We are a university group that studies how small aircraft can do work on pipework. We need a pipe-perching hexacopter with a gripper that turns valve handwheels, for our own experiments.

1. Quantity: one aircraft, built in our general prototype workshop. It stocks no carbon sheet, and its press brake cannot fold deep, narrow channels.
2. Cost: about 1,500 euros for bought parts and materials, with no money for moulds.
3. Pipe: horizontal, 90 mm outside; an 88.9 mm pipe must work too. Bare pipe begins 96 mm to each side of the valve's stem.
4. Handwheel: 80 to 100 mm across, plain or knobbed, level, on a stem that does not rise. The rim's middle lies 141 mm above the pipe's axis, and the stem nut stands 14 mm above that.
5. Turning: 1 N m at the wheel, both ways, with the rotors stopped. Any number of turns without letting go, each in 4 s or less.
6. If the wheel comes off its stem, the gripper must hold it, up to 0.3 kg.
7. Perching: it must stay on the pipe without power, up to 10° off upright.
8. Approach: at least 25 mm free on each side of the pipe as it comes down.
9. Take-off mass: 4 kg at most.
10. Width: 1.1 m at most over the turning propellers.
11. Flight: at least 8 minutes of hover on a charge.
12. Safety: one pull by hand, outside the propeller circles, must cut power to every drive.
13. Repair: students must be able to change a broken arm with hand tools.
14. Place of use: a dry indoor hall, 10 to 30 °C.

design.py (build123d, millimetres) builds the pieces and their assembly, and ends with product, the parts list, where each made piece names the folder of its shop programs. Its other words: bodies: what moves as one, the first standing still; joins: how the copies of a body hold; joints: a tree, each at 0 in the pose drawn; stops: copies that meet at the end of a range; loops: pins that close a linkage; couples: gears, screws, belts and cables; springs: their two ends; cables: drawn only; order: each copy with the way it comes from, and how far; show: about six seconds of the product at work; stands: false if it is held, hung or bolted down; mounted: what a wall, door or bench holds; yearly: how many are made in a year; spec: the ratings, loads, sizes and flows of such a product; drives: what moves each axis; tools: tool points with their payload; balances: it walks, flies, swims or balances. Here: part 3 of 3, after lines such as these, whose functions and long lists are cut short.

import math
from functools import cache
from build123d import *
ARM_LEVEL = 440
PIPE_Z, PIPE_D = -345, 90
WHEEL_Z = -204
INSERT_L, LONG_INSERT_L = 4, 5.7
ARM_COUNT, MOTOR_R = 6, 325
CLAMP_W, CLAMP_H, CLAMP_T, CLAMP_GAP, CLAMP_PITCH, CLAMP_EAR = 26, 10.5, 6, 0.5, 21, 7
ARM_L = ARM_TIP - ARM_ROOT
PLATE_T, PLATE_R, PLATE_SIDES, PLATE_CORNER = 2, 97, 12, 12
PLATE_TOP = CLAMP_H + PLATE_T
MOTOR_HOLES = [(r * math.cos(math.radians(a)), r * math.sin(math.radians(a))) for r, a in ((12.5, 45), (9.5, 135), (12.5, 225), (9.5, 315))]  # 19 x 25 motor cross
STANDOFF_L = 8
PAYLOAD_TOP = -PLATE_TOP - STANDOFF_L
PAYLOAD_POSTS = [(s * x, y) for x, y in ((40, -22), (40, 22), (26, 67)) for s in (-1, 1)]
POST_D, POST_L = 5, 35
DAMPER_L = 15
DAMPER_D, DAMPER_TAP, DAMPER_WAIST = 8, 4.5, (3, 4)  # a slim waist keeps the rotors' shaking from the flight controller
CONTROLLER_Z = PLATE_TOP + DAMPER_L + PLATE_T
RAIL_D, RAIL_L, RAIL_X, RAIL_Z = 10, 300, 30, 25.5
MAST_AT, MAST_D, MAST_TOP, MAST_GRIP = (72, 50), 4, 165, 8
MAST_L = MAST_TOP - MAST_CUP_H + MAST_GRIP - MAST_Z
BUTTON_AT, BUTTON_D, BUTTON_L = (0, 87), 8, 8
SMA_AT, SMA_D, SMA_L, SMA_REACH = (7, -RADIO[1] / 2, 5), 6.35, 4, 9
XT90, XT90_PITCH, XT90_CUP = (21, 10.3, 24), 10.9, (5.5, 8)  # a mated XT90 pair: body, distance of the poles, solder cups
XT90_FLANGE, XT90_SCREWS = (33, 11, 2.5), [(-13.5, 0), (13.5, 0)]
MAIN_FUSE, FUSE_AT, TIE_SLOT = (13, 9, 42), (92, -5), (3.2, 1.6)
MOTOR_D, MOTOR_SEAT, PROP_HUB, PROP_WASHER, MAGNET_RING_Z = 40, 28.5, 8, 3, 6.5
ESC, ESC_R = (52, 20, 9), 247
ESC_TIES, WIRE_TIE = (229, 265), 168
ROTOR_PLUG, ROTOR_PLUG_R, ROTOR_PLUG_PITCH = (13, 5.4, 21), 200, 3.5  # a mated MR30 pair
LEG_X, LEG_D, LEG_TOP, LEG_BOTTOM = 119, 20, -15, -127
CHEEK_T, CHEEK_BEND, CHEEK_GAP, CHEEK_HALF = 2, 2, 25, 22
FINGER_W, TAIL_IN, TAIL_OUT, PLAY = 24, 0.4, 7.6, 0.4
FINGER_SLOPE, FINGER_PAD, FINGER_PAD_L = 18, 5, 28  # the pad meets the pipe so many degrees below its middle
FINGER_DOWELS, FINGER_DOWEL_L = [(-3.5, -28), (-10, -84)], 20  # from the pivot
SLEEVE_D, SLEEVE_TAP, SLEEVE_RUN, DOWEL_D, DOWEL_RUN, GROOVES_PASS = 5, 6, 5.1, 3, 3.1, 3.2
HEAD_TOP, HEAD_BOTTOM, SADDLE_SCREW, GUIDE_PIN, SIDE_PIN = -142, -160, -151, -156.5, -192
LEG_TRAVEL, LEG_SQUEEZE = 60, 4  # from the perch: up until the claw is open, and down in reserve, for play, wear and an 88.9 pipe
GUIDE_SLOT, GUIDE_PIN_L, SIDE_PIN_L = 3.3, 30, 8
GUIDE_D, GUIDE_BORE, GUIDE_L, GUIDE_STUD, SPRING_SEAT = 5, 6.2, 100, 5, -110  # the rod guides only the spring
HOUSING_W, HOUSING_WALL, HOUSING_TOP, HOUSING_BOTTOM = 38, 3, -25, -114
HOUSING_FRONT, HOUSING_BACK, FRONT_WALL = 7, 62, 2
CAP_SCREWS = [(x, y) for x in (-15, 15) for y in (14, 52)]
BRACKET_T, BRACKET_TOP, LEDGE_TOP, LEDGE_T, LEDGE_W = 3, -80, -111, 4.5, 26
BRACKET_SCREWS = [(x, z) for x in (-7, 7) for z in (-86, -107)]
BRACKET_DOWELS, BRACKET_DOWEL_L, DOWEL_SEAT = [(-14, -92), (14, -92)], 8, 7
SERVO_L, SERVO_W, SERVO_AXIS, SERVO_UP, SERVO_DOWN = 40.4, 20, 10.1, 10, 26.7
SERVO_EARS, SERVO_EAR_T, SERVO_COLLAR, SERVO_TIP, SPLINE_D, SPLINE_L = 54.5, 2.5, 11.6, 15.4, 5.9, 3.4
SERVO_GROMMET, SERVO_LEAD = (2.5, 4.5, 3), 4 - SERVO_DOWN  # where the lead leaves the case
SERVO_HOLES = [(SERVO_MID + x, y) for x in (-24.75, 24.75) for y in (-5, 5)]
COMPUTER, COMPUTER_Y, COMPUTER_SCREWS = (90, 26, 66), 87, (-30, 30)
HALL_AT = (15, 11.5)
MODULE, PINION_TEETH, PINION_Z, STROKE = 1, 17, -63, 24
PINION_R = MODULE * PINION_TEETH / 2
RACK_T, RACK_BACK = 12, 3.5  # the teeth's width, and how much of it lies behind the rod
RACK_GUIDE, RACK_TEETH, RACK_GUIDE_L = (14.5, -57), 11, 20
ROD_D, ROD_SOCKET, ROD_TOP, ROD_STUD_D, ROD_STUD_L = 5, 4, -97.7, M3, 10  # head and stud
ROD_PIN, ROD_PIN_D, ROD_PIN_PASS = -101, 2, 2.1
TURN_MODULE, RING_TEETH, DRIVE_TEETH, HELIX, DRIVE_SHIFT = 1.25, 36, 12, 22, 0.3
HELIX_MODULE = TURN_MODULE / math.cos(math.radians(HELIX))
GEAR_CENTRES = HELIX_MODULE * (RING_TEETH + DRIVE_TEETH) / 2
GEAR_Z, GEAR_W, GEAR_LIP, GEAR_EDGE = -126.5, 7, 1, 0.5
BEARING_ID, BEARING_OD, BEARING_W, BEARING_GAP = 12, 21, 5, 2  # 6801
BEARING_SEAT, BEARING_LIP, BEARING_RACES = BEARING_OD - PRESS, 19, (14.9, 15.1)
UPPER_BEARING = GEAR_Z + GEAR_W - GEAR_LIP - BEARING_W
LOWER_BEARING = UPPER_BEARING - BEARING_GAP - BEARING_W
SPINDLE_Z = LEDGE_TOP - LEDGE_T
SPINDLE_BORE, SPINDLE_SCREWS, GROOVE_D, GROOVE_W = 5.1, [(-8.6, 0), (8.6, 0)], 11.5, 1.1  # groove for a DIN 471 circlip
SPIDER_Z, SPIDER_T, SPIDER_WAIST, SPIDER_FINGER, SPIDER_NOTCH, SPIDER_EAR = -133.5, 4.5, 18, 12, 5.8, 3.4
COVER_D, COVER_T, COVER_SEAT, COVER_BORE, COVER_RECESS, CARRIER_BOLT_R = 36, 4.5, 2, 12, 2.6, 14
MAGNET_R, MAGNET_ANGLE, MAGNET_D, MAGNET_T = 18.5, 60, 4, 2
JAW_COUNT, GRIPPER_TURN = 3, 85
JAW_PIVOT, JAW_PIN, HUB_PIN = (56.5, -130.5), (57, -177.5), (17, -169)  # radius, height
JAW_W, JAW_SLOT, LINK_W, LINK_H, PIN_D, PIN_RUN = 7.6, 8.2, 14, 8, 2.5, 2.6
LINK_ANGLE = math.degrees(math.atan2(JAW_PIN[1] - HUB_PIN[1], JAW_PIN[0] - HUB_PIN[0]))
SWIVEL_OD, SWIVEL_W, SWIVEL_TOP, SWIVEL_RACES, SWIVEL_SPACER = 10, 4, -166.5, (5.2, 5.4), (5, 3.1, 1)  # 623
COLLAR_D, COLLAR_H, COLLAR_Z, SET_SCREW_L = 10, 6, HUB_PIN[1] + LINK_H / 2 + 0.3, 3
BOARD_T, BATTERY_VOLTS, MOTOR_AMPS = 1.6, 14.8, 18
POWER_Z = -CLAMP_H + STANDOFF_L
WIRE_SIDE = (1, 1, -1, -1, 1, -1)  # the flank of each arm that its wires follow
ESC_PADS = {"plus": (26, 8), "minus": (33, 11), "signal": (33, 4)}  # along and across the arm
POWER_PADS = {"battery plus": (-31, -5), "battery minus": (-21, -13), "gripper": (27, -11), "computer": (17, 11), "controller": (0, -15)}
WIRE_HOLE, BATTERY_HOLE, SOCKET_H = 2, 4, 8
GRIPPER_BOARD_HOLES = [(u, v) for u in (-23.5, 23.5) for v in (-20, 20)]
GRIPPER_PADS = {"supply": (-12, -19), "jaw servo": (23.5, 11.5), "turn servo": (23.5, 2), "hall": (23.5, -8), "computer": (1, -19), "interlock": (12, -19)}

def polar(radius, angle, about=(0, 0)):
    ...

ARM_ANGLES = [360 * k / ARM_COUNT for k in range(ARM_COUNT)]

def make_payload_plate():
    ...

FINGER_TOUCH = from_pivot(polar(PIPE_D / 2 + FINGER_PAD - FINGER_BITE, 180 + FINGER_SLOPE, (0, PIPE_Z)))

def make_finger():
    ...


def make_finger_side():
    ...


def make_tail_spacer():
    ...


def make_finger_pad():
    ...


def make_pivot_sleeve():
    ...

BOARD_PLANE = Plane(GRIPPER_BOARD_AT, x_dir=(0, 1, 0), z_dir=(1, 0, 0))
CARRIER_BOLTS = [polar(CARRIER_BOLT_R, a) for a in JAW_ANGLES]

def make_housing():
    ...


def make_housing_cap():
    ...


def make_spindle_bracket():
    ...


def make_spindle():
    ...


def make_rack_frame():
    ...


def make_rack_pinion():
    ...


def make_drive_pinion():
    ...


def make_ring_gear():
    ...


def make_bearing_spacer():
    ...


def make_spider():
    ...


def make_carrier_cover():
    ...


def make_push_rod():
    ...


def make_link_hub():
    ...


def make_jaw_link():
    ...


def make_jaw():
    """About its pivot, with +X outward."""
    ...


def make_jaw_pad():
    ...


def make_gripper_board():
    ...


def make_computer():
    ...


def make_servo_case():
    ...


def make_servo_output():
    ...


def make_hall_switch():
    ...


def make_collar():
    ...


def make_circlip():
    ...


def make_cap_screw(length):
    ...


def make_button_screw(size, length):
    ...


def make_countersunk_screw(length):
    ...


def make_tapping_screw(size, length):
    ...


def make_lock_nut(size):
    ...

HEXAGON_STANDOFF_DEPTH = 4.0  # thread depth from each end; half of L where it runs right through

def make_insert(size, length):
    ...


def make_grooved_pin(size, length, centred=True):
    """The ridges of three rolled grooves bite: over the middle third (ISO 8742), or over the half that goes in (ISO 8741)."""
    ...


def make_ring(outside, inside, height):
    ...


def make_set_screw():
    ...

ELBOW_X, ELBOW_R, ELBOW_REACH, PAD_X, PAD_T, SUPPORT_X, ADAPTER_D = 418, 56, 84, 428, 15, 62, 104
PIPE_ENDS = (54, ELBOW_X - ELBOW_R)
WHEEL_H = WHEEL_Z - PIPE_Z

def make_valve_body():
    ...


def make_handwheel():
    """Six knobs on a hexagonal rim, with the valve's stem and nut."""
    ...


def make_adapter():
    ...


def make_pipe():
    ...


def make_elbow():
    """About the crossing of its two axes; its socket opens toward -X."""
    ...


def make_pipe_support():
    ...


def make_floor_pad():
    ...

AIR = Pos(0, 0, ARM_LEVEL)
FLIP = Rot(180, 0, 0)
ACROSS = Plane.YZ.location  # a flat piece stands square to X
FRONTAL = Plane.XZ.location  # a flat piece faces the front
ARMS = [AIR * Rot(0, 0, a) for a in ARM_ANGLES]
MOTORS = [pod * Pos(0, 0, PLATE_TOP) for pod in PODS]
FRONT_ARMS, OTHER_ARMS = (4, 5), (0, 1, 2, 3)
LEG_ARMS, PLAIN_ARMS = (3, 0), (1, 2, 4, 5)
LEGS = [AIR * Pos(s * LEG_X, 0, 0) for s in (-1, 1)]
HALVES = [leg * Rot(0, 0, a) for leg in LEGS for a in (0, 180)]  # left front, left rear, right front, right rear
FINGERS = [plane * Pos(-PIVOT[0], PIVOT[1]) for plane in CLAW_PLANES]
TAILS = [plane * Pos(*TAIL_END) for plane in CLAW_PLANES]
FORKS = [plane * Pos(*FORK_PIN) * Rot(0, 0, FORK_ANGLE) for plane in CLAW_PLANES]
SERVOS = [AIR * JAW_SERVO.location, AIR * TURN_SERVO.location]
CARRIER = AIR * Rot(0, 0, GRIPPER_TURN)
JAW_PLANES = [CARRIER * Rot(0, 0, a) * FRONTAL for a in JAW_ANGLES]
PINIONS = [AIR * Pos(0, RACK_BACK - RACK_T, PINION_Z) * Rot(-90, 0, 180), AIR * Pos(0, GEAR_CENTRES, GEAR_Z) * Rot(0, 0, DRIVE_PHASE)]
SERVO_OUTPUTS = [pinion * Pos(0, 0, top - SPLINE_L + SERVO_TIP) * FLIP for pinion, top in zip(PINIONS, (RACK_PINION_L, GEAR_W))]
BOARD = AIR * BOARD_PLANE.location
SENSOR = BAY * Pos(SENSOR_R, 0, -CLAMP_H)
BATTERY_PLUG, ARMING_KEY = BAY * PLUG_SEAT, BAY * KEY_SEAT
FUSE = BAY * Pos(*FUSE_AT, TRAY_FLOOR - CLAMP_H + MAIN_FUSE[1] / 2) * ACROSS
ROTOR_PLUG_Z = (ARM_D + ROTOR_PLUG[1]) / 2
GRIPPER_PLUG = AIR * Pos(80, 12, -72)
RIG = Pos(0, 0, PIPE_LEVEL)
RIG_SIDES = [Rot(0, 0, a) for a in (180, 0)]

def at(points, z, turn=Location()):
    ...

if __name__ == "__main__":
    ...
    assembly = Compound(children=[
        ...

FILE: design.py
        *[fork * Pos(0, 0, -FINGER_W / 2) * make_grooved_pin(DOWEL_D, FINGER_W) for fork in FORKS],  # Fork pin
        *[finger * make_finger() for finger in FINGERS],  # Finger
        *[finger * Pos(0, 0, -FINGER_W / 2) * make_finger_side() for finger in FINGERS],  # Finger side
        *[finger * Pos(*p, FINGER_DOWEL_L / 2) * FLIP * make_grooved_pin(DOWEL_D, FINGER_DOWEL_L, False) for finger in FINGERS for p in FINGER_DOWELS],  # Finger dowel
        *[finger * Pos(*FINGER_TOUCH) * Rot(0, 0, FINGER_SLOPE - 90) * Rot(-90, 0, 0) * make_finger_pad() for finger in FINGERS],  # Finger pad
        *[tail * Pos(0, 0, -TAIL_OUT) * make_tail_spacer() for tail in TAILS],  # Tail spacer
        *[pivot * make_pivot_sleeve() for pivot in FINGERS + TAILS],  # Pivot sleeve
        *[finger * side * Pos(0, 0, CHEEK_GAP / 2 + CHEEK_T) * make_button_screw(3, 6) for finger in FINGERS for side in (Location(), FLIP)],  # Pivot screw
        *[tail * side * Pos(0, 0, CHEEK_GAP / 2) * make_button_screw(3, 5) for tail in TAILS for side in (Location(), FLIP)],  # Tail screw

        AIR * Pos(0, 0, PAYLOAD_TOP - PLATE_T) * make_payload_plate(),  # Payload plate-1
        *[p * make_button_screw(3, 5) for p in at(PAYLOAD_POSTS, PAYLOAD_TOP - PLATE_T, FLIP)],  # Payload screw
        AIR * Pos(0, COMPUTER_Y, PAYLOAD_TOP - PLATE_T) * make_computer(),  # Computer-1
        *[AIR * Pos(x, COMPUTER_Y, PAYLOAD_TOP) * make_button_screw(3, 6) for x in COMPUTER_SCREWS],  # Computer screw
        AIR * make_housing(),  # Housing-1
        AIR * Pos(0, 0, HOUSING_TOP) * make_housing_cap(),  # Housing cap-1
        *[p * make_insert(3, LONG_INSERT_L) for p in at(CAP_SCREWS, HOUSING_TOP)],  # Cap insert
        *[p * make_button_screw(3, 10) for p in at(CAP_SCREWS, PAYLOAD_TOP)],  # Cap screw
        SERVOS[0] * make_servo_case(),  # Jaw servo case-1
        SERVO_OUTPUTS[0] * make_servo_output(),  # Jaw servo output-1
        SERVOS[1] * make_servo_case(),  # Turn servo case-1
        SERVO_OUTPUTS[1] * make_servo_output(),  # Turn servo output-1
        *[seat * Pos(*p) * make_tapping_screw(2.9, 9.5) for seat in (SERVOS[0] * FLIP, SERVOS[1] * Pos(0, 0, SERVO_EAR_T)) for p in SERVO_HOLES],  # Servo screw
        PINIONS[0] * make_rack_pinion(),  # Rack pinion-1
        PINIONS[1] * make_drive_pinion(),  # Drive pinion-1
        PINIONS[0] * FLIP * make_button_screw(3, 16),  # Horn screw-1
        PINIONS[1] * FLIP * make_button_screw(3, 8),  # Short horn screw-1
        BOARD * make_gripper_board(),  # Gripper board-1
        *[BOARD * Pos(*p, BOARD_T) * make_tapping_screw(2.2, 6.5) for p in GRIPPER_BOARD_HOLES],  # Gripper board screw
        AIR * Pos(*HALL_AT, HOUSING_BOTTOM) * make_hall_switch(),  # Hall switch-1
        AIR * make_spindle_bracket(),  # Spindle bracket-1
        *[AIR * Pos(x, HOUSING_FRONT, z) * FRONTAL * make_insert(2.5, INSERT_L) for x, z in BRACKET_SCREWS],  # Bracket insert
        *[AIR * Pos(x, HOUSING_FRONT - BRACKET_T, z) * FRONTAL * make_countersunk_screw(8) for x, z in BRACKET_SCREWS],  # Bracket screw
        *[AIR * Pos(x, HOUSING_FRONT - BRACKET_T + BRACKET_DOWEL_L + 0.2, z) * FRONTAL * make_grooved_pin(DOWEL_D, BRACKET_DOWEL_L, False) for x, z in BRACKET_DOWELS],  # Bracket dowel
        AIR * Pos(RACK_GUIDE[0], HOUSING_FRONT + DOWEL_SEAT - 1, RACK_GUIDE[1]) * FRONTAL * make_grooved_pin(DOWEL_D, RACK_GUIDE_L, False),  # Rack guide pin-1
        AIR * Pos(0, 0, SPINDLE_Z) * make_spindle(),  # Spindle-1
        *[p * make_countersunk_screw(8) for p in at(SPINDLE_SCREWS, LEDGE_TOP)],  # Spindle screw
        *[AIR * Pos(0, 0, z) * make_ring(BEARING_RACES[0], BEARING_ID, BEARING_W) for z in (UPPER_BEARING, LOWER_BEARING)],  # Carrier bearing inner
        *[AIR * Pos(0, 0, z) * make_ring(BEARING_OD, BEARING_RACES[1], BEARING_W) for z in (UPPER_BEARING, LOWER_BEARING)],  # Carrier bearing outer
        AIR * Pos(0, 0, LOWER_BEARING + BEARING_W) * make_bearing_spacer(),  # Bearing spacer-1
        AIR * Pos(0, 0, LOWER_BEARING - 1) * make_circlip(),  # Circlip-1
        CARRIER * Pos(0, 0, GEAR_Z) * make_ring_gear(),  # Ring gear-1
        *[CARRIER * Pos(*p, GEAR_Z + GEAR_W) * make_insert(2.5, INSERT_L) for p in CARRIER_BOLTS],  # Gear insert
        CARRIER * Pos(*polar(MAGNET_R, MAGNET_ANGLE), GEAR_Z + GEAR_W - MAGNET_T) * make_ring(MAGNET_D, 0, MAGNET_T),  # Magnet-1
        CARRIER * Pos(0, 0, SPIDER_Z) * make_spider(),  # Spider-1
        CARRIER * Pos(0, 0, SPIDER_Z) * make_carrier_cover(),  # Carrier cover-1
        *[CARRIER * Pos(*p, SPIDER_Z - COVER_SEAT) * FLIP * make_cap_screw(16) for p in CARRIER_BOLTS],  # Carrier screw
        AIR * FRONTAL * make_rack_frame(),  # Rack frame-1
        AIR * make_push_rod(),  # Push rod-1
        AIR * Pos(0, RACK_BACK, ROD_PIN) * FRONTAL * make_grooved_pin(ROD_PIN_D, RACK_T, False),  # Rod pin-1
        AIR * Pos(0, 0, COLLAR_Z) * make_collar(),  # Collar-1
        AIR * Pos(ROD_D / 2 + SET_SCREW_L, 0, COLLAR_Z + COLLAR_H / 2) * ACROSS * make_set_screw(),  # Set screw-1
        AIR * Pos(0, 0, SWIVEL_TOP - SWIVEL_W) * make_ring(SWIVEL_RACES[0], ROD_STUD_D, SWIVEL_W),  # Swivel inner-1
        AIR * Pos(0, 0, SWIVEL_TOP - SWIVEL_W) * make_ring(SWIVEL_OD, SWIVEL_RACES[1], SWIVEL_W),  # Swivel outer-1
        AIR * Pos(0, 0, SWIVEL_TOP - SWIVEL_W - SWIVEL_SPACER[2]) * make_ring(*SWIVEL_SPACER),  # Swivel spacer-1
        AIR * Pos(0, 0, SWIVEL_TOP - SWIVEL_W - SWIVEL_SPACER[2]) * FLIP * make_lock_nut(3),  # Swivel nut-1
        CARRIER * Pos(0, 0, HUB_PIN[1]) * make_link_hub(),  # Link hub-1
        *[plane * Pos(*HUB_PIN) * Rot(0, 0, LINK_ANGLE) * make_jaw_link() for plane in JAW_PLANES],  # Jaw link
        *[plane * Pos(*JAW_PIVOT) * make_jaw() for plane in JAW_PLANES],  # Jaw
        *[plane * Pos(*JAW_PIVOT) * make_jaw_pad() for plane in JAW_PLANES],  # Jaw pad
        *[plane * Pos(*p, -LINK_W / 2) * make_grooved_pin(PIN_D, LINK_W) for plane in JAW_PLANES for p in (JAW_PIVOT, JAW_PIN, HUB_PIN)],  # Jaw pin

        RIG * make_valve_body(),  # Valve body-1
        RIG * Pos(0, 0, WHEEL_H) * make_handwheel(),  # Handwheel-1
        *[RIG * side * ACROSS * make_adapter() for side in RIG_SIDES],  # Adapter
        *[RIG * side * Pos(PIPE_ENDS[0], 0, 0) * ACROSS * make_pipe() for side in RIG_SIDES],  # Pipe
        *[RIG * side * Pos(ELBOW_X, 0, 0) * make_elbow() for side in RIG_SIDES],  # Elbow
        *[side * Pos(SUPPORT_X, 0, 0) * make_pipe_support() for side in RIG_SIDES],  # Pipe support
        *[side * Pos(PAD_X, 0, 0) * make_floor_pad() for side in RIG_SIDES],  # Floor pad
    ])


# ======================================================================== wiring
def cable(d, colour, *corners):
    """A wire on the airframe that follows the corners in bends as wide as they allow."""
    p = [Vector(c) + Vector(0, 0, ARM_LEVEL) for c in corners]
    legs = [b - a for a, b in zip(p, p[1:])]
    need = [0, *[math.tan(math.radians(a.get_angle(b)) / 2) for a, b in zip(legs, legs[1:])], 0]
    room = [leg.length / (a + b + 1e-6) for leg, a, b in zip(legs, need, need[1:])]
    through = [(p[0], legs[0])]
    for k in range(1, len(legs)):
        cut = need[k] * min(room[k - 1], room[k])
        through += [(p[k] - legs[k - 1].normalized() * cut, legs[k - 1]), (p[k] + legs[k].normalized() * cut, legs[k])]
    through.append((p[-1], legs[-1]))
    through = [t for t, after in zip(through, through[1:]) if (after[0] - t[0]).length > 0.5] + through[-1:]
    return {"d": d, "finish": f"{colour} plastic", "through": [["airframe", [round(v, 2) for v in at], [round(v, 3) for v in way.normalized()]] for at, way in through]}


def arm_wires(k):
    """Three phases from the motor to its speed controller; plus, minus and signal from there through the rotor plug to the power board."""
    angle, side = ARM_ANGLES[k], WIRE_SIDE[k]
    on_arm = lambda points: [(*polar(side * across, angle + 90, polar(r, angle)), z) for r, across, z in points]
    outer, inner, board = ESC_R + ESC[0] / 2, ESC_R - ESC[0] / 2, POWER_Z + BOARD_T
    plug_out, plug_in = (ROTOR_PLUG_R + s * ROTOR_PLUG[2] / 2 for s in (1, -1))
    wires = [cable(2, colour, *on_arm([(MOTOR_R - 17.5, y, 14.6), (295, y, 14.6), (284, 3.4 * y, 11.5), (278, 2.5 * y, 12.5), (outer, 2.5 * y, 12.5)] if y else [(MOTOR_R - 17.5, 0, 14.6), (290, 0, 14.6), (outer, 0, 12.5)]))
             for colour, y in (("red", -2.3), ("black", 0), ("blue", 2.3))]
    for name, colour, d, pole, (across, z), behind_tee, wide in (("signal", "white", 1.3, -1, (4.3, 8), (10, 10.4), 15.5), ("plus", "red", 2.6, 0, (7, 6.6), (11.7, 9.5), 17), ("minus", "black", 2.6, 1, (8.8, 3.8), (13.4, 7.3), 18)):
        (r, pad), pole = ESC_PADS[name], pole * ROTOR_PLUG_PITCH
        to_plates = [(160, across, z), (144, *behind_tee), (102, *behind_tee)] if k in LEG_ARMS else [(100, across, z)]
        wires.append(cable(d, colour, *on_arm([(inner, pole, ROTOR_PLUG_Z), (plug_out, pole, ROTOR_PLUG_Z)])))
        wires.append(cable(d, colour, *on_arm([(plug_in, pole, ROTOR_PLUG_Z), (plug_in - 4, pole, ROTOR_PLUG_Z), (WIRE_TIE + 5, across, z), *to_plates, (86, wide, z), (45, wide, z), (r + 3.5, pad + 1.5, z), (r, pad, board)])))
    return wires


def power_pad(name, up=0):
    return (*POWER_PADS[name], POWER_Z + BOARD_T + up)


def gripper_pad(name, out=0, up=0):
    u, v = GRIPPER_PADS[name]
    return tuple(BOARD_PLANE.from_local_coords((u, v + up, BOARD_T + out)))


def three_cores(name, *corners):
    """A servo's flat lead, to its socket on the gripper board; each corner comes with the way in which the cores lie side by side there."""
    return [cable(1.3, colour, *[Vector(at) + Vector(way) * 1.4 * k for at, way in corners], gripper_pad(name, 9, 2.54 * k), gripper_pad(name, 0, 2.54 * k))
            for k, colour in ((1, "orange"), (0, "red"), (-1, "brown"))]


def spot(place, *point):
    """A point of a placed piece, on the aircraft."""
    return tuple((place * Pos(*point)).position - Vector(0, 0, ARM_LEVEL))

# Rails and what hangs on them:
#   14.8 V, 28 A in a hover and 108 A for seconds: battery -> battery plug -> arming key (pulling it cuts every drive) -> 80 A fuse -> current sensor -> power board, 10 AWG
#     plug and key are XT90, rated above the fuse, and screwed to the plug tray; the battery's leads are too short to reach a rotor
#     each motor, 18 A peak: its 30 A speed controller, three phases; 16 AWG plus and minus and a signal wire through its rotor plug to the power board
#     gripper board, behind a self-resetting 3 A fuse: twin lead through the gripper plug
#   5 V, 2 A: a step-down converter on the power board for the flight controller alone, in one lead with the six rotor signals
#     navigation receiver, telemetry radio, control receiver, arming button, current sensor: a lead each to the flight controller
#   5 V, 3 A: a second converter on the power board, proof against a short, for the computer; its lead plugs into the computer
#   6 V, 8 A: step-down converter on the gripper board -> jaw servo and turn servo, 3 A each at stall, three-core leads
#     each returns through a shunt of its own: the board holds the grip at 39 N on the rack, and ends a turn at 1.5 N m, when the valve seats
#     on a small wheel without knobs it holds 60 N; it frees a stalled servo by stopping its pulses
#     Hall switch: three cores to the gripper board; commands from the computer, rotors-stopped interlock from the flight controller
# All that is soldered to the power board is soldered on the bench, and ends in a plug outside the centre plates.
# The pack has no cut-off of its own, which would drop the aircraft: the flight controller reads its voltage, sounds its buzzer and lands at 14 V.
# These limits lie in the controllers' programs, which are left off
# Twin and many-core leads are drawn as one cable each, and their small plugs are left off
FC_Z = CONTROLLER_Z + 7
POLE, PLUG_TOP, CUP_END = XT90_PITCH / 2, XT90_FLANGE[2] + XT90[2], -XT90_CUP[1]
JAW_LEAD, TURN_LEAD = (spot(servo, SERVO_AXIS + SERVO_GROMMET[0], 0, SERVO_LEAD) for servo in SERVOS)
FLAT, UPRIGHT, SLANTED = (1, 0, 0), (0, 0, 1), (1, 0, 1)
CABLES = [
    *[wire for k in range(ARM_COUNT) for wire in arm_wires(k)],
    cable(5, "red", (-85, -8, 66), (-112, -30, 68), spot(BATTERY_PLUG, -POLE, 0, PLUG_TOP + 20), spot(BATTERY_PLUG, -POLE, 0, PLUG_TOP)),
    cable(5, "black", (-85, -15, 76), (-104, -34, 74), spot(BATTERY_PLUG, POLE, 0, PLUG_TOP + 18), spot(BATTERY_PLUG, POLE, 0, PLUG_TOP)),
    cable(5, "red", spot(BATTERY_PLUG, -POLE, 0, CUP_END), spot(ARMING_KEY, POLE, 0, CUP_END)),
    cable(5, "red", spot(ARMING_KEY, -POLE, 0, CUP_END + 1), spot(FUSE, -2, 0, MAIN_FUSE[2] + 6), spot(FUSE, -2, 0, MAIN_FUSE[2])),
    cable(5, "red", spot(FUSE, 1, 0, 0), spot(SENSOR, 12.5, -4, 7)),
    cable(5, "black", spot(BATTERY_PLUG, POLE, 0, CUP_END + 1), spot(SENSOR, 36, 7, 7), spot(SENSOR, 12.5, 4.5, 7)),
    cable(5, "red", spot(SENSOR, -12.5, -4, 10), (-43, -21, 5.5), (-36, -11, 5), power_pad("battery plus")),
    cable(5, "black", spot(SENSOR, -12.5, 4, 10), (-36, -25, 5.5), (-29, -18, 5), power_pad("battery minus")),
    cable(1.5, "white", spot(SENSOR, -6, 0, 14), spot(SENSOR, -8, 0, 30), (-45, -18, FC_Z), (-21, -12, FC_Z)),
    cable(3, "grey", power_pad("controller"), power_pad("controller", SOCKET_H), (*POWER_PADS["controller"], 17), (0, -62, 17), (0, -62, FC_Z), (0, -34, FC_Z)),
    cable(1.5, "orange", (-4, -68, -0.5), (-5, -68, FC_Z + 2), (-10, -34, FC_Z + 2)),
    cable(1.5, "yellow", (4, 66, -0.5), (4, 66, FC_Z), (8, 34, FC_Z)),
    cable(1.3, "red", (*BUTTON_AT, PLATE_TOP - BUTTON_L), (0, 85, 1.5), (-3, 70, 1.5), (-3, 70, FC_Z), (-8, 34, FC_Z)),
    cable(3, "black", (MAST_AT[0] - 14, MAST_AT[1] - 6, MAST_TOP), (45, 46, 132), (46, 46, 70), (52, 44, FC_Z), (40, 14, FC_Z), (21, 14, FC_Z)),
    cable(2.4, "black", power_pad("computer"), (22, 14, 7), (55, 32, -2), (58, 34, -34), (62, 82, -62), (45, 87, -62)),
    cable(2.4, "red", power_pad("gripper"), (32, -16, 7), (55, -32, 0), (60, -33, -30), (80, 12, -42), spot(GRIPPER_PLUG, 0, 0, 8)),
    cable(2.4, "red", spot(GRIPPER_PLUG, 0, 0, -8), (78, 12, -104), (48, 14, -110), (36, 20, -98), gripper_pad("supply", 12), gripper_pad("supply")),
    cable(2.6, "orange", gripper_pad("computer"), gripper_pad("computer", 14), (66, 42, -48), (68, 82, -56), (45, 84, -54)),
    cable(2.6, "#c9a0b4", gripper_pad("interlock"), gripper_pad("interlock", 14), (76, 24, -72), (102, -8, -30), (80, -46, -26), (62, -36, -22), (57, -33, 20), (48, -12, FC_Z), (21, -12, FC_Z)),
    *three_cores("jaw servo", (JAW_LEAD, FLAT), ((0, JAW_LEAD[1], -79.8), FLAT), ((0, 54, -79.8), FLAT), ((3, 67, -68), SLANTED), ((14, 68, -53), UPRIGHT), ((32, 67, -50.5), UPRIGHT)),
    *three_cores("turn servo", (TURN_LEAD, FLAT), ((0, 15.5, TURN_LEAD[2]), FLAT), ((0, 15.5, -95), SLANTED), ((13, 15.5, -95), UPRIGHT), ((13, 44, -90), UPRIGHT), ((13, 67, -66), UPRIGHT), ((32, 67, -60), UPRIGHT)),
    *[cable(0.9, colour, (HALL_AT[0] + 2, HALL_AT[1] + k, HOUSING_BOTTOM - 0.8), (25, 14 + k, -115), (34, 56 + k, -96), gripper_pad("hall", 11, 2 * k), gripper_pad("hall", 0, 2 * k))
      for k, colour in ((-1, "red"), (0, "white"), (1, "black"))],
]


# ======================================================================== product
def made(folder, material, finish, **more):
    return {"folder": folder, "material": material, "finish": finish, **more}


def unit(name, material, finish, grams, **more):
    return {"bought": name, "material": material, "finish": finish, "grams": grams, **more}


def thread(d, start, end, male=False):
    return {"male": male, "d": d, "pitch": {2.5: 0.45, 3: 0.5, 5: 0.8, SMA_D: 0.706, BUTTON_D: 0.75}[d], "from": list(start), "to": list(end)}


def each(name, count, first=1):
    return [f"{name}-{n}" for n in range(first, first + count)]


def nth(name, k, per=1):
    """The copies of a piece that belong to arm, leg or jaw number k, counted from 0."""
    return each(name, per, k * per + 1)


def put(copies, way=None, travel=40, **more):
    return {"put": copies if isinstance(copies, list) else [copies], **({"from": list(way), "travel": travel} if way else {}), **more}


def group(name, way, travel, *steps):
    return [{"group": name, "steps": list(steps)}, put(f"@{name}", way, travel)]


def toward(place, *way):
    return [round(v, 4) for v in (place * Pos(*way)).position - place.position]


def hinge(name, on, place, **more):
    return {"name": name, "type": "hinge", "on": on, "moves": name, "at": list(place.position), "axis": toward(place, 0, 0, 1), **more}


def slide(name, on, place, span, **more):
    return {"name": name, "type": "slide", "on": on, "moves": name, "at": list(place.position), "axis": [0, 0, 1], "range": span, **more}


def pinned(a, b, place):
    return {"between": [a, b], "at": list(place.position), "axis": toward(place, 0, 0, 1)}


UP, DOWN, FRONT, REAR, LEFT, RIGHT = (0, 0, 1), (0, 0, -1), (0, -1, 0), (0, 1, 0), (-1, 0, 0), (1, 0, 0)
LAMINATE, ALLOY, CARBON, WHITE, PINK, BLACK = "phenolic laminate", "aluminium 6061-T6", "#1d1e20 plastic", "white plastic", "#e0408c plastic", "black plastic"
RED, BLUE, ORANGE = "#b8231c anodised", "#6f93cf anodised", "#d8641c anodised"
MOTOR = "brushless outrunner motor 3508, 700 KV, 14.8 V 18 A, M5 propeller adapter"
JAW_DRIVE = "hobby servo standard 55 g, metal gears, 1.5 N m, 6 V"
TURN_DRIVE = "hobby servo standard 55 g, metal gears, turns on and on, 1 N m, 85 rpm, 6 V"
VALVE = "brass gate valve with handwheel"
AIRCRAFT_GRAMS, VALVE_GRAMS, HANDWHEEL_GRAMS = 3300, 1400, 100
SIDES, CLAWS = ("left", "right"), ("left front", "left rear", "right front", "right rear")
FLIGHT, GRIP = 120, 19.2
TURN_RATED, GRIP_RATED = 1, 60  # N m at the jaws and N on the rack, at about a third of the servos' stall
CLAWS_OPEN, CLAWS_SHUT = ({f"{side} leg": travel for side in SIDES} for travel in (LEG_TRAVEL, 0))
SPLINE_THREAD = [thread(3, (0, 0, SERVO_TIP), (0, 0, SERVO_TIP - 6))]

PIECES = {
    **{name: made(name.lower().replace(" ", "_"), LAMINATE, CARBON) for name in ("Lower plate", "Upper plate", "Motor plate", "Battery deck", "Controller plate", "Payload plate")},
    **{name: made(name.lower().replace(" ", "_"), "PETG", WHITE) for name in (
        "Leg socket", "Saddle head", "Saddle plate", "Fork", "Housing", "Housing cap", "Spindle bracket", "Rack frame", "Rack pinion", "Drive pinion", "Ring gear", "Bearing spacer", "Spider",
        "Carrier cover", "Link hub", "Jaw link", "Jaw")},
    **{name: made(name.lower().replace(" ", "_"), "PETG", PINK) for name in ("Finger", "Finger side", "Tail spacer")},
    **{name: made(name.lower().replace(" ", "_"), "rubber", "black rubber") for name in ("Finger pad", "Saddle pad", "Jaw pad")},
    "Battery pad": made("battery_pad", "foam", "black foam"),
    **{name: made("clamp_half", ALLOY, finish) for name, finish in (("Root clamp", "black anodised"), ("Blue clamp", BLUE), ("Orange clamp", ORANGE))},
    "Stop clamp": made("stop_clamp", ALLOY, "black anodised"),
    **{name: made("clamp_cap", ALLOY, finish, threads=[thread(2.5, (s * CLAMP_PITCH / 2, -CLAMP_GAP, 0), (s * CLAMP_PITCH / 2, -CLAMP_EAR, 0)) for s in (-1, 1)]) for name, finish in (("Blue clamp cap", BLUE), ("Orange clamp cap", ORANGE))},
    "Rail hanger": made("rail_hanger", ALLOY, ORANGE),
    "Mast foot": made("mast_foot", ALLOY, "black anodised"),
    "Mast cup": made("mast_cup", ALLOY, "black anodised"),
    "Slotted tag": made("slotted_tag", "plywood", "plywood"),
    "Leg tee": made("leg_tee", "PETG", "#b4b5b7 plastic"),
    "Accessory clamp": made("accessory_clamp", "PETG", BLACK),
    "Plug tray": made("plug_tray", "PETG", BLACK),
    "Cheek": made("cheek", "aluminium 5052-H32", "aluminium"),
    "Guide rod": made("guide_rod", ALLOY, "aluminium"),
    "Return spring": made("return_spring", "stainless steel 304", "stainless steel"),
    "Pivot sleeve": made("pivot_sleeve", "brass C360", "brass"),
    "Spindle": made("spindle", ALLOY, "aluminium"),
    "Push rod": made("push_rod", "stainless steel 303", "stainless steel"),
    "Power board": made("power_board", "FR4", "green plastic"),
    "Gripper board": made("gripper_board", "FR4", "blue plastic"),

    "Arm": unit(f"carbon fibre tube 16 x 14, roll-wrapped twill, cut to {ARM_L:g}", "carbon fibre", CARBON, 22.4),
    "Leg arm": unit(f"carbon fibre tube 16 x 14, roll-wrapped twill, cut to {ARM_L:g}, cross-drilled on fitting", "carbon fibre", CARBON, 22.3),
    "Leg tube": unit(f"carbon fibre tube 20 x 18, roll-wrapped twill, cut to {LEG_TOP - LEG_BOTTOM:g}", "carbon fibre", CARBON, 10.4),
    "Rail": unit(f"carbon fibre tube 10 x 8, roll-wrapped twill, cut to {RAIL_L:g}", "carbon fibre", CARBON, 13.1),
    "Mast": unit(f"carbon fibre rod 4, pultruded, cut to {MAST_L:g}", "carbon fibre", CARBON, 2.6),
    "Motor base": unit(MOTOR, "aluminium", RED, 13, threads=[thread(3, (x, y, 0), (x, y, 4.5)) for x, y in MOTOR_HOLES]),
    "Motor stator": unit(MOTOR, "copper on silicon steel", "copper", 52),
    "Motor bearing": unit(MOTOR, "steel", "steel", 1),
    "Motor magnet ring": unit(MOTOR, "steel and NdFeB", "#18181a paint", 20),
    "Motor bell": unit(MOTOR, "aluminium", RED, 15, threads=[thread(5, (0, 0, MOTOR_SEAT + PROP_HUB), (0, 0, 50.5), male=True)]),
    "Propeller CCW": unit("propeller 12 x 5.5 inch, carbon, anticlockwise", "carbon fibre", "#2a2a2c plastic", 16),
    "Propeller CW": unit("propeller 12 x 5.5 inch, carbon, clockwise", "carbon fibre", "#2a2a2c plastic", 16),
    "Propeller washer": unit("propeller cone washer 5 x 17, aluminium", "aluminium", RED, 1.3),
    "Speed controller": unit("brushless speed controller 30 A, 14.8 V, in heat-shrink sleeve", "plastic", BLACK, 26),
    "Battery": unit("lithium polymer battery pack 4S 14.8 V 6 Ah 35 C with balance lead", "plastic", "#26292c plastic", 620),
    "Battery strap": unit("hook-and-loop battery strap 19 x 300 with buckle", "fabric", "black fabric", 5, flexible=True),
    "Battery plug": unit("XT90 flanged panel socket with the battery's plug, 14.8 V 90 A", "plastic", BLACK, 17),
    "Arming key": unit("XT90 flanged panel socket with shorting key, 14.8 V 90 A", "plastic", "#e39a3c plastic", 18),
    "Rotor plug": unit("MR30 three-pole connector pair, 14.8 V 15 A, 30 A peak", "plastic", BLACK, 2.5),
    "Main fuse": unit("MIDI strip fuse 80 A 32 V, bolted to ring lugs, in heat-shrink sleeve", "plastic", BLACK, 9),
    "Gripper plug": unit("JST RCY connector pair, 14.8 V 3 A", "plastic", "red plastic", 1),
    "Current sensor": unit("current and voltage sensor module, 14.8 V 120 A", "plastic", BLACK, 17),
    "Flight controller": unit("flight controller with inertial sensors, barometer and buzzer, 5 V 2.5 W", "plastic", "#303234 plastic", 38),
    "Navigation receiver": unit("satellite navigation receiver with compass, 5 V 0.3 W", "plastic", BLACK, 22),
    "Telemetry radio": unit("telemetry radio 433 MHz, 5 V 0.5 W", "plastic", "#8a9488 plastic", 14, threads=[thread(SMA_D, SMA_AT, Vector(SMA_AT) - (0, SMA_L, 0), male=True)]),
    "Antenna": unit("rod antenna 433 MHz with SMA plug", "plastic", BLACK, 9, threads=[thread(SMA_D, (0, SMA_REACH, 0), (0, SMA_REACH - SMA_L, 0))]),
    "Control receiver": unit("radio control receiver 2.4 GHz, 5 V 0.5 W", "plastic", BLACK, 12),
    "Arming button": unit("arming push button with lamp, M8 x 0.75, 5 V", "plastic", BLACK, 2, threads=[thread(BUTTON_D, (0, 0, 0), (0, 0, -BUTTON_L), male=True)]),
    "Computer": unit("single-board computer in vented case with USB radio, 5 V 7 W", "plastic", BLACK, 85, threads=[thread(3, (x, 0, 0), (x, 0, -6)) for x in COMPUTER_SCREWS]),
    "Jaw servo case": unit(JAW_DRIVE, "pa6, glass-filled", BLACK, 53.8),
    "Jaw servo output": unit(JAW_DRIVE, "brass", "brass", 1.2, threads=SPLINE_THREAD),
    "Turn servo case": unit(TURN_DRIVE, "pa6, glass-filled", BLACK, 53.8),
    "Turn servo output": unit(TURN_DRIVE, "brass", "brass", 1.2, threads=SPLINE_THREAD),
    "Hall switch": unit("Hall switch TO-92S, 3.3 V", "plastic", BLACK, 0.1),
    "Controller tie": unit("cable tie 2.5 x 100, nylon, 80 N", "pa66", "#9a7fd0 plastic", 0.3, flexible=True),
    "Wire tie": unit("cable tie 2.5 x 100, nylon, 80 N", "pa66", "#b5cf4a plastic", 0.3, flexible=True),
    "Fuse tie": unit("cable tie 2.5 x 100, nylon, 80 N", "pa66", BLACK, 0.3, flexible=True),
    "Rail grommet": unit("rubber rail grommet 10 x 15 x 22", "rubber", "#55585c rubber", 2.2, flexible=True),
    "Damper": unit("waisted anti-vibration mount 8 x 15 M3, two tapped holes, silicone 30 Shore A, 1.5 N/mm at most", "silicone", "black rubber", 1.5, threads=[thread(3, (0, 0, s * DAMPER_L / 2), (0, 0, s * (DAMPER_L / 2 - DAMPER_TAP))) for s in (-1, 1)]),
    "Deck post": unit("aluminium round spacer M3 x 35, threaded, outside 5", "aluminium", RED, 1.3, threads=[thread(3, (0, 0, 0), (0, 0, POST_L))]),
    "Standoff": unit("hexagon standoff M3 x 8, female-female, 5.5 across flats, brass", "brass", "brass", 1.41, threads=[thread(3, (0, 0, z), (0, 0, HEXAGON_STANDOFF_DEPTH)) for z in (0, STANDOFF_L)]),
    "Blue cup washer": unit("cup washer M2.5, aluminium", "aluminium", BLUE, 0.15),
    "Orange cup washer": unit("cup washer M2.5, aluminium", "aluminium", ORANGE, 0.15),
    "Collar": unit("shaft collar DIN 705 5 x 10 x 6, tapped M3", "stainless steel", "stainless steel", 2.6, threads=[thread(3, (ROD_D / 2, 0, COLLAR_H / 2), (COLLAR_D / 2, 0, COLLAR_H / 2))]),
    "Swivel spacer": unit("spacer sleeve 3.1 x 5 x 1, steel", "steel", "steel", 0.1),
    "Circlip": unit("shaft circlip DIN 471 12 x 1, groove 11.5 x 1.1", "spring steel", "blackened steel", 0.5, flexible=True),
    **{name: unit(f"grooved pin ISO {standard} {d} x {length}, steel", "steel", "steel", round(0.0062 * d * d * length, 1)) for name, standard, d, length in (
        ("Guide pin", 8742, DOWEL_D, GUIDE_PIN_L), ("Fork pin", 8742, DOWEL_D, FINGER_W), ("Jaw pin", 8742, PIN_D, LINK_W), ("Rod pin", 8741, ROD_PIN_D, RACK_T), ("Side pin", 8741, DOWEL_D, SIDE_PIN_L),
        ("Finger dowel", 8741, DOWEL_D, FINGER_DOWEL_L), ("Rack guide pin", 8741, DOWEL_D, RACK_GUIDE_L), ("Bracket dowel", 8741, DOWEL_D, BRACKET_DOWEL_L))},
    "Brass screw": {"bought": "TAPPING 2.2x19", "finish": "brass"},
    **{name: {"bought": standard} for standard, names in {
        "ISO4762 M2.5x30": ["Root bolt"], "ISO4762 M2.5x20": ["Tip screw"], "ISO4762 M2.5x16": ["Carrier screw"], "ISO7380 M2.5x6": ["Hanger screw", "Flange screw"],
        "ISO7380 M3x5": ["Lower plate screw", "Power board screw", "Payload screw", "Tail screw"],
        "ISO7380 M3x6": ["Motor screw", "Upper plate screw", "Damper screw", "Deck screw", "Cheek screw", "Pivot screw", "Computer screw", "Tray screw"],
        "ISO7380 M3x10": ["Tee screw", "Cap screw"], "ISO7380 M3x8": ["Short horn screw"], "ISO7380 M3x16": ["Horn screw"], "ISO7380 M3x25": ["Cross screw"], "ISO10642 M2.5x8": ["Saddle screw", "Bracket screw", "Spindle screw"], "ISO4026 M3x3": ["Set screw"],
        "TAPPING 2.9x9.5": ["Servo screw"], "TAPPING 2.2x6.5": ["Gripper board screw"], "ISO10511 M2.5": ["Root nut"], "ISO10511 M3": ["Swivel nut"], "ISO7040 M5": ["Propeller nut"], "ISO4035 M8x0.75": ["Button nut"],
        "INSERT M3x4": ["Tee insert", "Socket insert"], "INSERT M3x5.7": ["Rod insert", "Cap insert", "Cross insert", "Tray insert"], "INSERT M2.5x4": ["Saddle insert", "Bracket insert", "Gear insert", "Flange insert"],
        "MAGNET 4x2": ["Magnet"], "BEARING 6801": ["Carrier bearing inner", "Carrier bearing outer"], "BEARING 623": ["Swivel inner", "Swivel outer"]}.items() for name in names},

    "Valve body": unit(VALVE, "brass", "#8f7a42 paint", VALVE_GRAMS),
    "Handwheel": unit(VALVE, "aluminium", "#9c1a18 paint", HANDWHEEL_GRAMS),
    "Adapter": {"bought": "PVC threaded adapter 90", "material": "PVC", "finish": "#46535f plastic", "prop": True},
    "Pipe": {"bought": "PVC pipe 90 x 2", "material": "PVC", "finish": "#535d66 plastic", "prop": True},
    "Elbow": {"bought": "PVC elbow 90", "material": "PVC", "finish": "#363f4b plastic", "prop": True},
    "Pipe support": {"bought": "wooden pipe rest", "material": "MDF", "finish": "#a67c58 paint", "prop": True},
    "Floor pad": {"bought": "wooden pad", "material": "MDF", "finish": "#a67c58 paint", "prop": True},
}


def propeller(k):
    return f"Propeller {('CCW', 'CW')[k % 2]}-{k // 2 + 1}"


def arm_copy(k):
    return f"Leg arm-{LEG_ARMS.index(k) + 1}" if k in LEG_ARMS else f"Arm-{PLAIN_ARMS.index(k) + 1}"


def tip_copies(name, k, per):
    return nth(f"Orange {name}", k - FRONT_ARMS[0], per) if k in FRONT_ARMS else nth(f"Blue {name}", k, per)


def sleeve(k, tail):
    return f"Pivot sleeve-{k + 1 + 4 * tail}"


COPIES = {
    "rig": ["Valve body-1", *[c for name in ("Adapter", "Pipe", "Elbow", "Pipe support", "Floor pad") for c in each(name, 2)]],
    "handwheel": ["Handwheel-1"],
    **{f"rotor {k + 1}": [*nth("Motor bell", k), *nth("Motor magnet ring", k), propeller(k), *nth("Propeller washer", k), *nth("Propeller nut", k)] for k in range(ARM_COUNT)},
    **{f"{side} saddle": [c for name, per in (("Saddle head", 1), ("Saddle plate", 2), ("Saddle insert", 2), ("Saddle screw", 2), ("Saddle pad", 2), ("Side pin", 2), ("Rod insert", 1), ("Guide pin", 1), ("Guide rod", 1), ("Fork pin", 2))
                          for c in nth(name, k, per)] for k, side in enumerate(SIDES)},
    **{f"{claw} fork": nth("Fork", k) for k, claw in enumerate(CLAWS)},
    **{f"{claw} finger": [sleeve(k, 1), *[c for name, per in (("Finger", 1), ("Finger side", 1), ("Finger dowel", 2), ("Finger pad", 1), ("Tail spacer", 1), ("Tail screw", 2)) for c in nth(name, k, per)]]
       for k, claw in enumerate(CLAWS)},
    "rack": ["Rack frame-1", "Push rod-1", "Rod pin-1", "Collar-1", "Set screw-1", "Swivel inner-1", "Swivel spacer-1", "Swivel nut-1"],
    "rack pinion": ["Rack pinion-1", "Jaw servo output-1", "Horn screw-1"],
    "drive pinion": ["Drive pinion-1", "Turn servo output-1", "Short horn screw-1"],
    "gripper turn": ["Ring gear-1", "Spider-1", "Carrier cover-1", "Bearing spacer-1", "Magnet-1", *each("Carrier bearing outer", 2), *each("Gear insert", 3), *each("Carrier screw", 3)],
    "swivel": ["Link hub-1", "Swivel outer-1", *each("Jaw pin", 9)[2::3]],
    **{f"link {k + 1}": nth("Jaw link", k) for k in range(JAW_COUNT)},
    **{f"jaw {k + 1}": [*nth("Jaw", k), *nth("Jaw pad", k), *nth("Jaw pin", k, 3)[:2]] for k in range(JAW_COUNT)},
}

# Screws in metal threads are set with threadlocker, which isn't listed
JOINS = [
    *[[a, b, "glue"] for a, b in (("Mast-1", "Mast foot-1"), ("Mast-1", "Mast cup-1"), ("Navigation receiver-1", "Mast cup-1"), ("Flight controller-1", "Controller plate-1"), ("Battery pad-1", "Battery deck-1"),
                                  ("Telemetry radio-1", "Lower plate-1"), ("Control receiver-1", "Lower plate-1"), ("Current sensor-1", "Lower plate-1"), ("Hall switch-1", "Housing-1"), ("Magnet-1", "Ring gear-1"),
                                  *zip(each("Slotted tag", 2), map(arm_copy, FRONT_ARMS)))],
    *[[f"Leg tube-{n}", f"{other}-{n}", "glue"] for n in (1, 2) for other in ("Leg tee", "Leg socket")],
    *[[f"Finger-{n}", f"{other}-{n}", "glue"] for n in (1, 2, 3, 4) for other in ("Finger side", "Finger pad", "Tail spacer")],
    *[[f"Jaw-{n}", f"Jaw pad-{n}", "glue"] for n in (1, 2, 3)],
    *[[f"Saddle plate-{n}", f"Saddle pad-{n}", "glue"] for n in (1, 2, 3, 4)],
    *[[f"Leg tee-{n}", f"Leg arm-{n}", "clamp"] for n in (1, 2)], ["Accessory clamp-1", arm_copy(FRONT_ARMS[0]), "clamp"],
    *[[c, other, "tie"] for k in range(ARM_COUNT) for c in nth("Controller tie", k, 2) for other in (arm_copy(k), f"Speed controller-{k + 1}")],
    *[[f"Wire tie-{k + 1}", arm_copy(k), "tie"] for k in range(ARM_COUNT)],
    *[["Fuse tie-1", other, "tie"] for other in ("Main fuse-1", "Plug tray-1")],
    *[[c, other, "tie"] for c in each("Battery strap", 2) for other in ("Battery-1", "Battery deck-1")],
    *[[c, f"Rail-{k + 1}", "press"] for k in range(2) for c in nth("Rail grommet", k, 2)],
    *[[c, f"{host}-{k + 1}", "press"] for name, per, host, count in (
        ("Tee insert", 2, "Leg tee", 2), ("Socket insert", 4, "Leg socket", 2), ("Rod insert", 1, "Saddle head", 2), ("Saddle insert", 2, "Saddle head", 2), ("Guide pin", 1, "Saddle head", 2),
        ("Fork pin", 2, "Saddle head", 2), ("Finger dowel", 2, "Finger", 4), ("Cap insert", 4, "Housing", 1), ("Bracket insert", 4, "Housing", 1), ("Bracket dowel", 2, "Housing", 1),
        ("Rack guide pin", 1, "Housing", 1), ("Gear insert", 3, "Ring gear", 1), ("Rod pin", 1, "Push rod", 1), ("Swivel outer", 1, "Link hub", 1), ("Carrier bearing inner", 2, "Spindle", 1),
        ("Cross insert", 1, "Leg tee", 2), ("Side pin", 1, "Saddle plate", 4), ("Tray insert", 4, "Plug tray", 1), ("Flange insert", 4, "Plug tray", 1)) for k in range(count) for c in nth(name, k, per)],
    ["Carrier bearing outer-1", "Ring gear-1", "press"], ["Carrier bearing outer-2", "Spider-1", "press"],
    *[[f"Elbow-{n}", f"Floor pad-{n}", "rests"] for n in (1, 2)],
    *[[pin, host, "press"] for k in range(JAW_COUNT) for pin, host in zip(nth("Jaw pin", k, 3), (*nth("Jaw", k) * 2, "Link hub-1"))],
]


def leg_steps(k):
    """One leg with its claw, built on the bench and slid over the bare tip of its arm.

    A straight 90 pipe is the jig: both claws are shut on it, with the centre plates level, while the tubes' glue sets and the arms are drilled through the tees.
    """
    n, halves = k + 1, (2 * k, 2 * k + 1)
    out = lambda h, sign=1: toward(HALVES[h], sign, 0, 0)
    steps = [put(f"Leg socket-{n}"), put(nth("Socket insert", k, 4), DOWN), *[put(nth("Cheek", h), DOWN) for h in halves], put(nth("Cheek screw", k, 4), DOWN, 130), put(f"Return spring-{n}", DOWN, 160)]
    steps += group(f"saddle {n}", DOWN, 230, put(f"Saddle head-{n}"), put(f"Rod insert-{n}", UP), put(f"Guide rod-{n}", UP),
                   *[step for h in halves for step in (put(nth("Saddle insert", h), out(h)), put(nth("Saddle plate", h), out(h)), put(nth("Saddle screw", h), out(h)), put(nth("Saddle pad", h), DOWN))],
                   *[step for h in halves for step in (put(nth("Fork", h), toward(HALVES[h], 0, 1, 0)), put(nth("Fork pin", h), RIGHT))])
    steps += [put(f"Guide pin-{n}", RIGHT), *[put(nth("Side pin", h), out(h)) for h in halves]]
    for h in halves:
        steps += group(f"finger {h + 1}", toward(HALVES[h], 0, -1, 0), 170, put(nth("Finger", h)), put(nth("Finger dowel", h, 2), out(h, -1)), put(nth("Finger side", h), out(h, -1)),
                       put(nth("Finger pad", h), toward(HALVES[h], 0, 1, 0.4)), put(sleeve(h, 0), out(h)))
    for h in halves:
        steps += [put(nth("Tail spacer", h), toward(HALVES[h], 0, 1, 0)), put(sleeve(h, 1), out(h))]
        steps += [put([nth("Pivot screw", h, 2)[j], nth("Tail screw", h, 2)[j]], out(h, 1 - 2 * j)) for j in (0, 1)]
    steps += [put(f"Leg tube-{n}", UP, 110), *group(f"tee {n}", UP, 70, put(f"Leg tee-{n}"), put([*nth("Tee insert", k, 2), f"Cross insert-{n}"], DOWN, 60))]
    return [*group(f"leg {n}", (LEFT, RIGHT)[k], 260, *steps), put([f"Cross screw-{n}", *nth("Tee screw", k, 2)], UP)]


def pod_steps(k):
    motor = [*nth("Motor base", k), *nth("Motor stator", k), *nth("Motor bearing", k, 2), *nth("Motor magnet ring", k), *nth("Motor bell", k)]
    return [put(tip_copies("clamp", k, 2), UP), *group(f"pod {k + 1}", UP, 40, put(nth("Motor plate", k)), put(motor, UP), put(nth("Motor screw", k, 4), DOWN)),
            put(tip_copies("clamp cap", k, 2), DOWN), put(tip_copies("cup washer", k, 4), UP), put(nth("Tip screw", k, 4), UP)]


def jaw_steps(k):
    out, along = toward(JAW_PLANES[k], 1, 0, 0), toward(JAW_PLANES[k], 0, 0, 1)
    pivot, outer, inner = nth("Jaw pin", k, 3)
    return [put(nth("Jaw link", k), out), put(inner, along, 15), *group(f"jaw {k + 1}", out, 30, put(nth("Jaw", k)), put(nth("Jaw pad", k), toward(JAW_PLANES[k], -1, 0.4, 0))), put([pivot, outer], along, 20)]


ORDER = [
    put("Lower plate-1"), put(each("Standoff", 4), UP), put(each("Lower plate screw", 4), DOWN), put(each("Standoff", 6, 5), DOWN), put(each("Lower plate screw", 6, 5), UP),
    put("Power board-1", UP), put(each("Power board screw", 4), UP), put(["Telemetry radio-1", "Control receiver-1", "Current sensor-1"], UP),
    *group("tray", UP, 40, put("Plug tray-1"), put([*each("Tray insert", 2, 3), *each("Flange insert", 2)], UP), put(each("Tray insert", 2), DOWN), put(each("Flange insert", 2, 3), toward(ARMING_KEY, 0, 0, 1)),
           put("Battery plug-1", UP), put(each("Flange screw", 2), UP), put("Arming key-1", toward(ARMING_KEY, 0, 0, 1)), put(each("Flange screw", 2, 3), toward(ARMING_KEY, 0, 0, 1)),
           put("Main fuse-1", UP), put("Fuse tie-1", in_place="tied")),
    put(each("Tray screw", 2), DOWN),
    # The bolts stand up through the lower plate and locate the clamps and the upper plate; the arms slide in to their stops before the nuts are tightened
    put(each("Root bolt", 24), DOWN), put([*each("Stop clamp", 6), *each("Root clamp", 6)], UP), put(each("Root clamp", 12, 7), UP),
    *group("top", UP, 110, put("Upper plate-1"), put(each("Rail hanger", 4), UP), put(each("Hanger screw", 8), DOWN), put([*each("Deck post", 6), *each("Damper", 4), "Mast foot-1", "Arming button-1"], UP),
           put([*each("Upper plate screw", 11), "Button nut-1"], DOWN)),
    *[put(arm_copy(k), toward(ARMS[k], 1, 0, 0), 60) for k in range(ARM_COUNT)], put([*each("Root nut", 24), *each("Tray screw", 2, 3)], UP),
    put(each("Rail grommet", 4)[0::2], FRONT), put(each("Rail grommet", 4)[1::2], REAR), put(each("Rail", 2), FRONT, 310),
    put("Controller plate-1", UP), put(each("Damper screw", 4), UP), put("Flight controller-1", UP),
    put("Battery deck-1", UP), put(each("Deck screw", 6), UP), put("Battery pad-1", UP),
    put("Mast-1", UP), put("Mast cup-1", UP), put("Navigation receiver-1", UP), put("Antenna-1", FRONT),
    *group("gripper", DOWN, 40, put("Housing-1"), put(each("Cap insert", 4), UP), put([*each("Bracket insert", 4), *each("Bracket dowel", 2), "Rack guide pin-1"], FRONT),
           put(["Jaw servo case-1", "Jaw servo output-1"], REAR, 70), put(each("Servo screw", 4), REAR, 70), put(["Turn servo case-1", "Turn servo output-1"], DOWN, 50), put(each("Servo screw", 4, 5), DOWN),
           put("Hall switch-1", DOWN), put("Gripper board-1", RIGHT), put(each("Gripper board screw", 4), RIGHT),
           *group("spindle", FRONT, 40, put("Spindle bracket-1"), put("Spindle-1", DOWN), put(each("Spindle screw", 2), UP)), put(each("Bracket screw", 4), FRONT),
           put("Drive pinion-1", DOWN, 20), put("Short horn screw-1", DOWN, 20),
           {"group": "carrier", "steps": [put("Ring gear-1"), put([*each("Gear insert", 3), "Magnet-1"], UP), put(["Carrier bearing inner-1", "Carrier bearing outer-1"], DOWN), put("Bearing spacer-1", DOWN),
                                          put(["Carrier bearing inner-2", "Carrier bearing outer-2"], DOWN), put("Spider-1", DOWN)]},
           put("@carrier", DOWN, 30, lead=math.pi * HELIX_MODULE * RING_TEETH / math.tan(math.radians(HELIX)), at=list(CARRIER.position)),
           put("Circlip-1", DOWN), put("Carrier cover-1", DOWN), put(each("Carrier screw", 3), DOWN),
           put("Rack frame-1", FRONT), put("Rack pinion-1", FRONT), put("Horn screw-1", FRONT), put("Push rod-1", DOWN, 60), put("Rod pin-1", FRONT), put("Collar-1", DOWN), put("Set screw-1", RIGHT),
           *group("hub", DOWN, 30, put("Link hub-1"), put(["Swivel inner-1", "Swivel outer-1"], DOWN)), put("Swivel spacer-1", DOWN), put("Swivel nut-1", DOWN),
           *[step for k in range(JAW_COUNT) for step in jaw_steps(k)],
           put("Housing cap-1", UP), put("Payload plate-1", UP), put(each("Cap screw", 4), UP), put("Computer-1", DOWN), put(each("Computer screw", 2), UP)),
    put(each("Payload screw", 2), path=[[0, 0, -30], [0, -200, 0]]), put(each("Payload screw", 4, 3), DOWN, 220),
    *leg_steps(0), *leg_steps(1),
    put("Accessory clamp-1", toward(ARMS[4], 1, 0, 0)), put(each("Brass screw", 2), toward(ARMS[4], 0, 1, 0)), put(each("Slotted tag", 2), DOWN),
    *[step for k in range(ARM_COUNT) for step in pod_steps(k)],
    put(each("Speed controller", ARM_COUNT) + each("Rotor plug", ARM_COUNT), UP), put(each("Controller tie", 12) + each("Wire tie", ARM_COUNT), in_place="tied"),
    put("Battery-1", UP, 60), put(each("Battery strap", 2), in_place="wound"), put("Gripper plug-1", FRONT, 20),
    put([propeller(k) for k in range(ARM_COUNT)], UP), put(each("Propeller washer", ARM_COUNT), UP), put(each("Propeller nut", ARM_COUNT), UP),
    *group("valve", DOWN, 200, put(["Valve body-1", "Handwheel-1"]), put("Adapter-1", LEFT), put("Adapter-2", RIGHT)),
    put("Pipe-1", LEFT, 100), put("Pipe-2", RIGHT, 100), put("Elbow-1", LEFT), put("Elbow-2", RIGHT), put(each("Pipe support", 2) + each("Floor pad", 2), DOWN, 70),
]


def copies_of(step):
    return [c for inner in step["steps"] for c in copies_of(inner)] if "group" in step else [c for c in step["put"] if c[0] != "@"]


ON_AIRFRAME = {c for step in ORDER for c in copies_of(step)} - {c for copies in COPIES.values() for c in copies}
BODIES = {"rig": COPIES["rig"], "airframe": sorted(ON_AIRFRAME), **COPIES}

SPIN = lambda turns: {f"rotor {k + 1}": (-1) ** k * 360 * turns for k in range(ARM_COUNT)}

product = {
    "name": "Pipe-perching hexacopter with valve-turning gripper",
    "yearly": 1,
    "balances": True,
    "stands": False,  # it has no feet: it perches
    "mounted": ["Valve body-1"],  # held by its pipework, which stands on the bench
    "pieces": PIECES,
    "bodies": BODIES,
    "joins": JOINS,
    "joints": [
        # The aircraft perches on its saddles. Its weight slides each leg down and shuts the claw; lifted, the legs rise and the springs open it.
        slide("take-off", "rig", LEGS[0] * Pos(0, 0, PIPE_Z), [0, FLIGHT], moves="left saddle", loose=True, after=CLAWS_OPEN),
        slide("left leg", "left saddle", LEGS[0] * Pos(0, 0, GUIDE_PIN), [-LEG_SQUEEZE, LEG_TRAVEL], moves="airframe", after={"take-off": FLIGHT}, holds_by="load"),
        slide("right leg", "airframe", LEGS[1] * Pos(0, 0, GUIDE_PIN), [-LEG_SQUEEZE, LEG_TRAVEL], moves="right saddle", axis=DOWN, after={"take-off": FLIGHT}, holds_by="load"),
        hinge("handwheel", "rig", RIG, holds_by="load"),
        *[hinge(f"rotor {k + 1}", "airframe", motor) for k, motor in enumerate(MOTORS)],
        *[hinge(f"{claw} finger", "airframe", place, range=[-23, 1.5]) for claw, place in zip(CLAWS, FINGERS)],
        *[hinge(f"{claw} fork", f"{claw.split()[0]} saddle", place, range=[-1.5, 13]) for claw, place in zip(CLAWS, FORKS)],
        hinge("gripper turn", "airframe", CARRIER * Pos(0, 0, GEAR_Z)),
        hinge("drive pinion", "airframe", AIR * Pos(0, GEAR_CENTRES, GEAR_Z)),
        slide("rack", "airframe", AIR * Pos(0, 0, SPINDLE_Z), [0, STROKE]),
        hinge("rack pinion", "airframe", AIR * Pos(0, 0, PINION_Z) * Rot(-90, 0, 0)),
        hinge("swivel", "rack", AIR * Pos(0, 0, SWIVEL_TOP)),
        *[hinge(f"jaw {k + 1}", "gripper turn", plane * Pos(*JAW_PIVOT), range=[-17, 1]) for k, plane in enumerate(JAW_PLANES)],
        *[hinge(f"link {k + 1}", "swivel", plane * Pos(*HUB_PIN), range=[-38, 1]) for k, plane in enumerate(JAW_PLANES)],
    ],
    "loops": [*[pinned(f"{claw} fork", f"{claw} finger", tail) for claw, tail in zip(CLAWS, TAILS)], *[pinned(f"link {k + 1}", f"jaw {k + 1}", plane * Pos(*JAW_PIN)) for k, plane in enumerate(JAW_PLANES)]],
    "couples": [
        {"follows": "rack pinion", "drive": "rack", "ratio": math.degrees(1 / PINION_R), "between": ["Rack pinion-1", "Rack frame-1"]},
        {"follows": "drive pinion", "drive": "gripper turn", "ratio": -RING_TEETH / DRIVE_TEETH, "between": ["Drive pinion-1", "Ring gear-1"]},
    ],
    "stops": [{"joint": f"{side} leg", "at": end, "between": [pin, f"Cheek-{2 * k + 1}"]} for k, side in enumerate(SIDES) for end, pin in ((-LEG_SQUEEZE, f"Guide pin-{k + 1}"), (LEG_TRAVEL, f"Side pin-{2 * k + 1}"))],
    "springs": [{"copy": f"Return spring-{k + 1}", "from": [f"{side} saddle", list((leg * Pos(0, 0, HEAD_TOP)).position)], "to": ["airframe", list((leg * Pos(0, 0, SPRING_SEAT)).position)]}
                for k, (side, leg) in enumerate(zip(SIDES, LEGS))],
    "drives": [
        *[{"joint": f"rotor {n}", "by": [f"Motor stator-{n}", f"Motor magnet ring-{n}"], "rated": 0.16, "peak": 0.24, "speed": 48000} for n in range(1, ARM_COUNT + 1)],
        {"joint": "gripper turn", "by": ["Turn servo case-1", "Turn servo output-1"], "rated": TURN_RATED, "peak": 2.7, "speed": 170},
        {"joint": "rack", "by": ["Jaw servo case-1", "Jaw servo output-1"], "rated": GRIP_RATED, "peak": 176, "speed": 52},
    ],
    "tools": [{"on": "Link hub-1", "at": [0, 0, ARM_LEVEL + WHEEL_Z], "payload_kg": 0.3}],  # its work is torque: the jaws drop between the handwheel's knobs and drive them
    "cables": CABLES,
    "order": ORDER,
    "show": [
        {"move": {"rack": GRIP}, "seconds": 0.6},
        {"move": {"gripper turn": -360, "handwheel": -360, "rack": GRIP}, "seconds": 3.4, "steady": True},
        {"move": {"rack": 0, "gripper turn": -360}, "seconds": 0.5},
        {"move": {**CLAWS_OPEN, **SPIN(2)}, "seconds": 0.8, "steady": True},
        {"move": {"take-off": FLIGHT, **CLAWS_OPEN, **SPIN(4)}, "seconds": 0.8, "steady": True},
        {"move": {"take-off": 0, **CLAWS_OPEN, **SPIN(6)}, "seconds": 0.8, "steady": True},
        {"move": {**CLAWS_SHUT, **SPIN(8)}, "seconds": 0.8, "steady": True},
    ],
    # The aircraft alone weighs AIRCRAFT_GRAMS; the valve is weighed with it
    "spec": {"grams": AIRCRAFT_GRAMS + VALVE_GRAMS + HANDWHEEL_GRAMS, "volts": BATTERY_VOLTS,
             "loads": [{"joint": "gripper turn", "newton_metres": TURN_RATED}, {"joint": "rack", "newtons": GRIP_RATED}]},
}
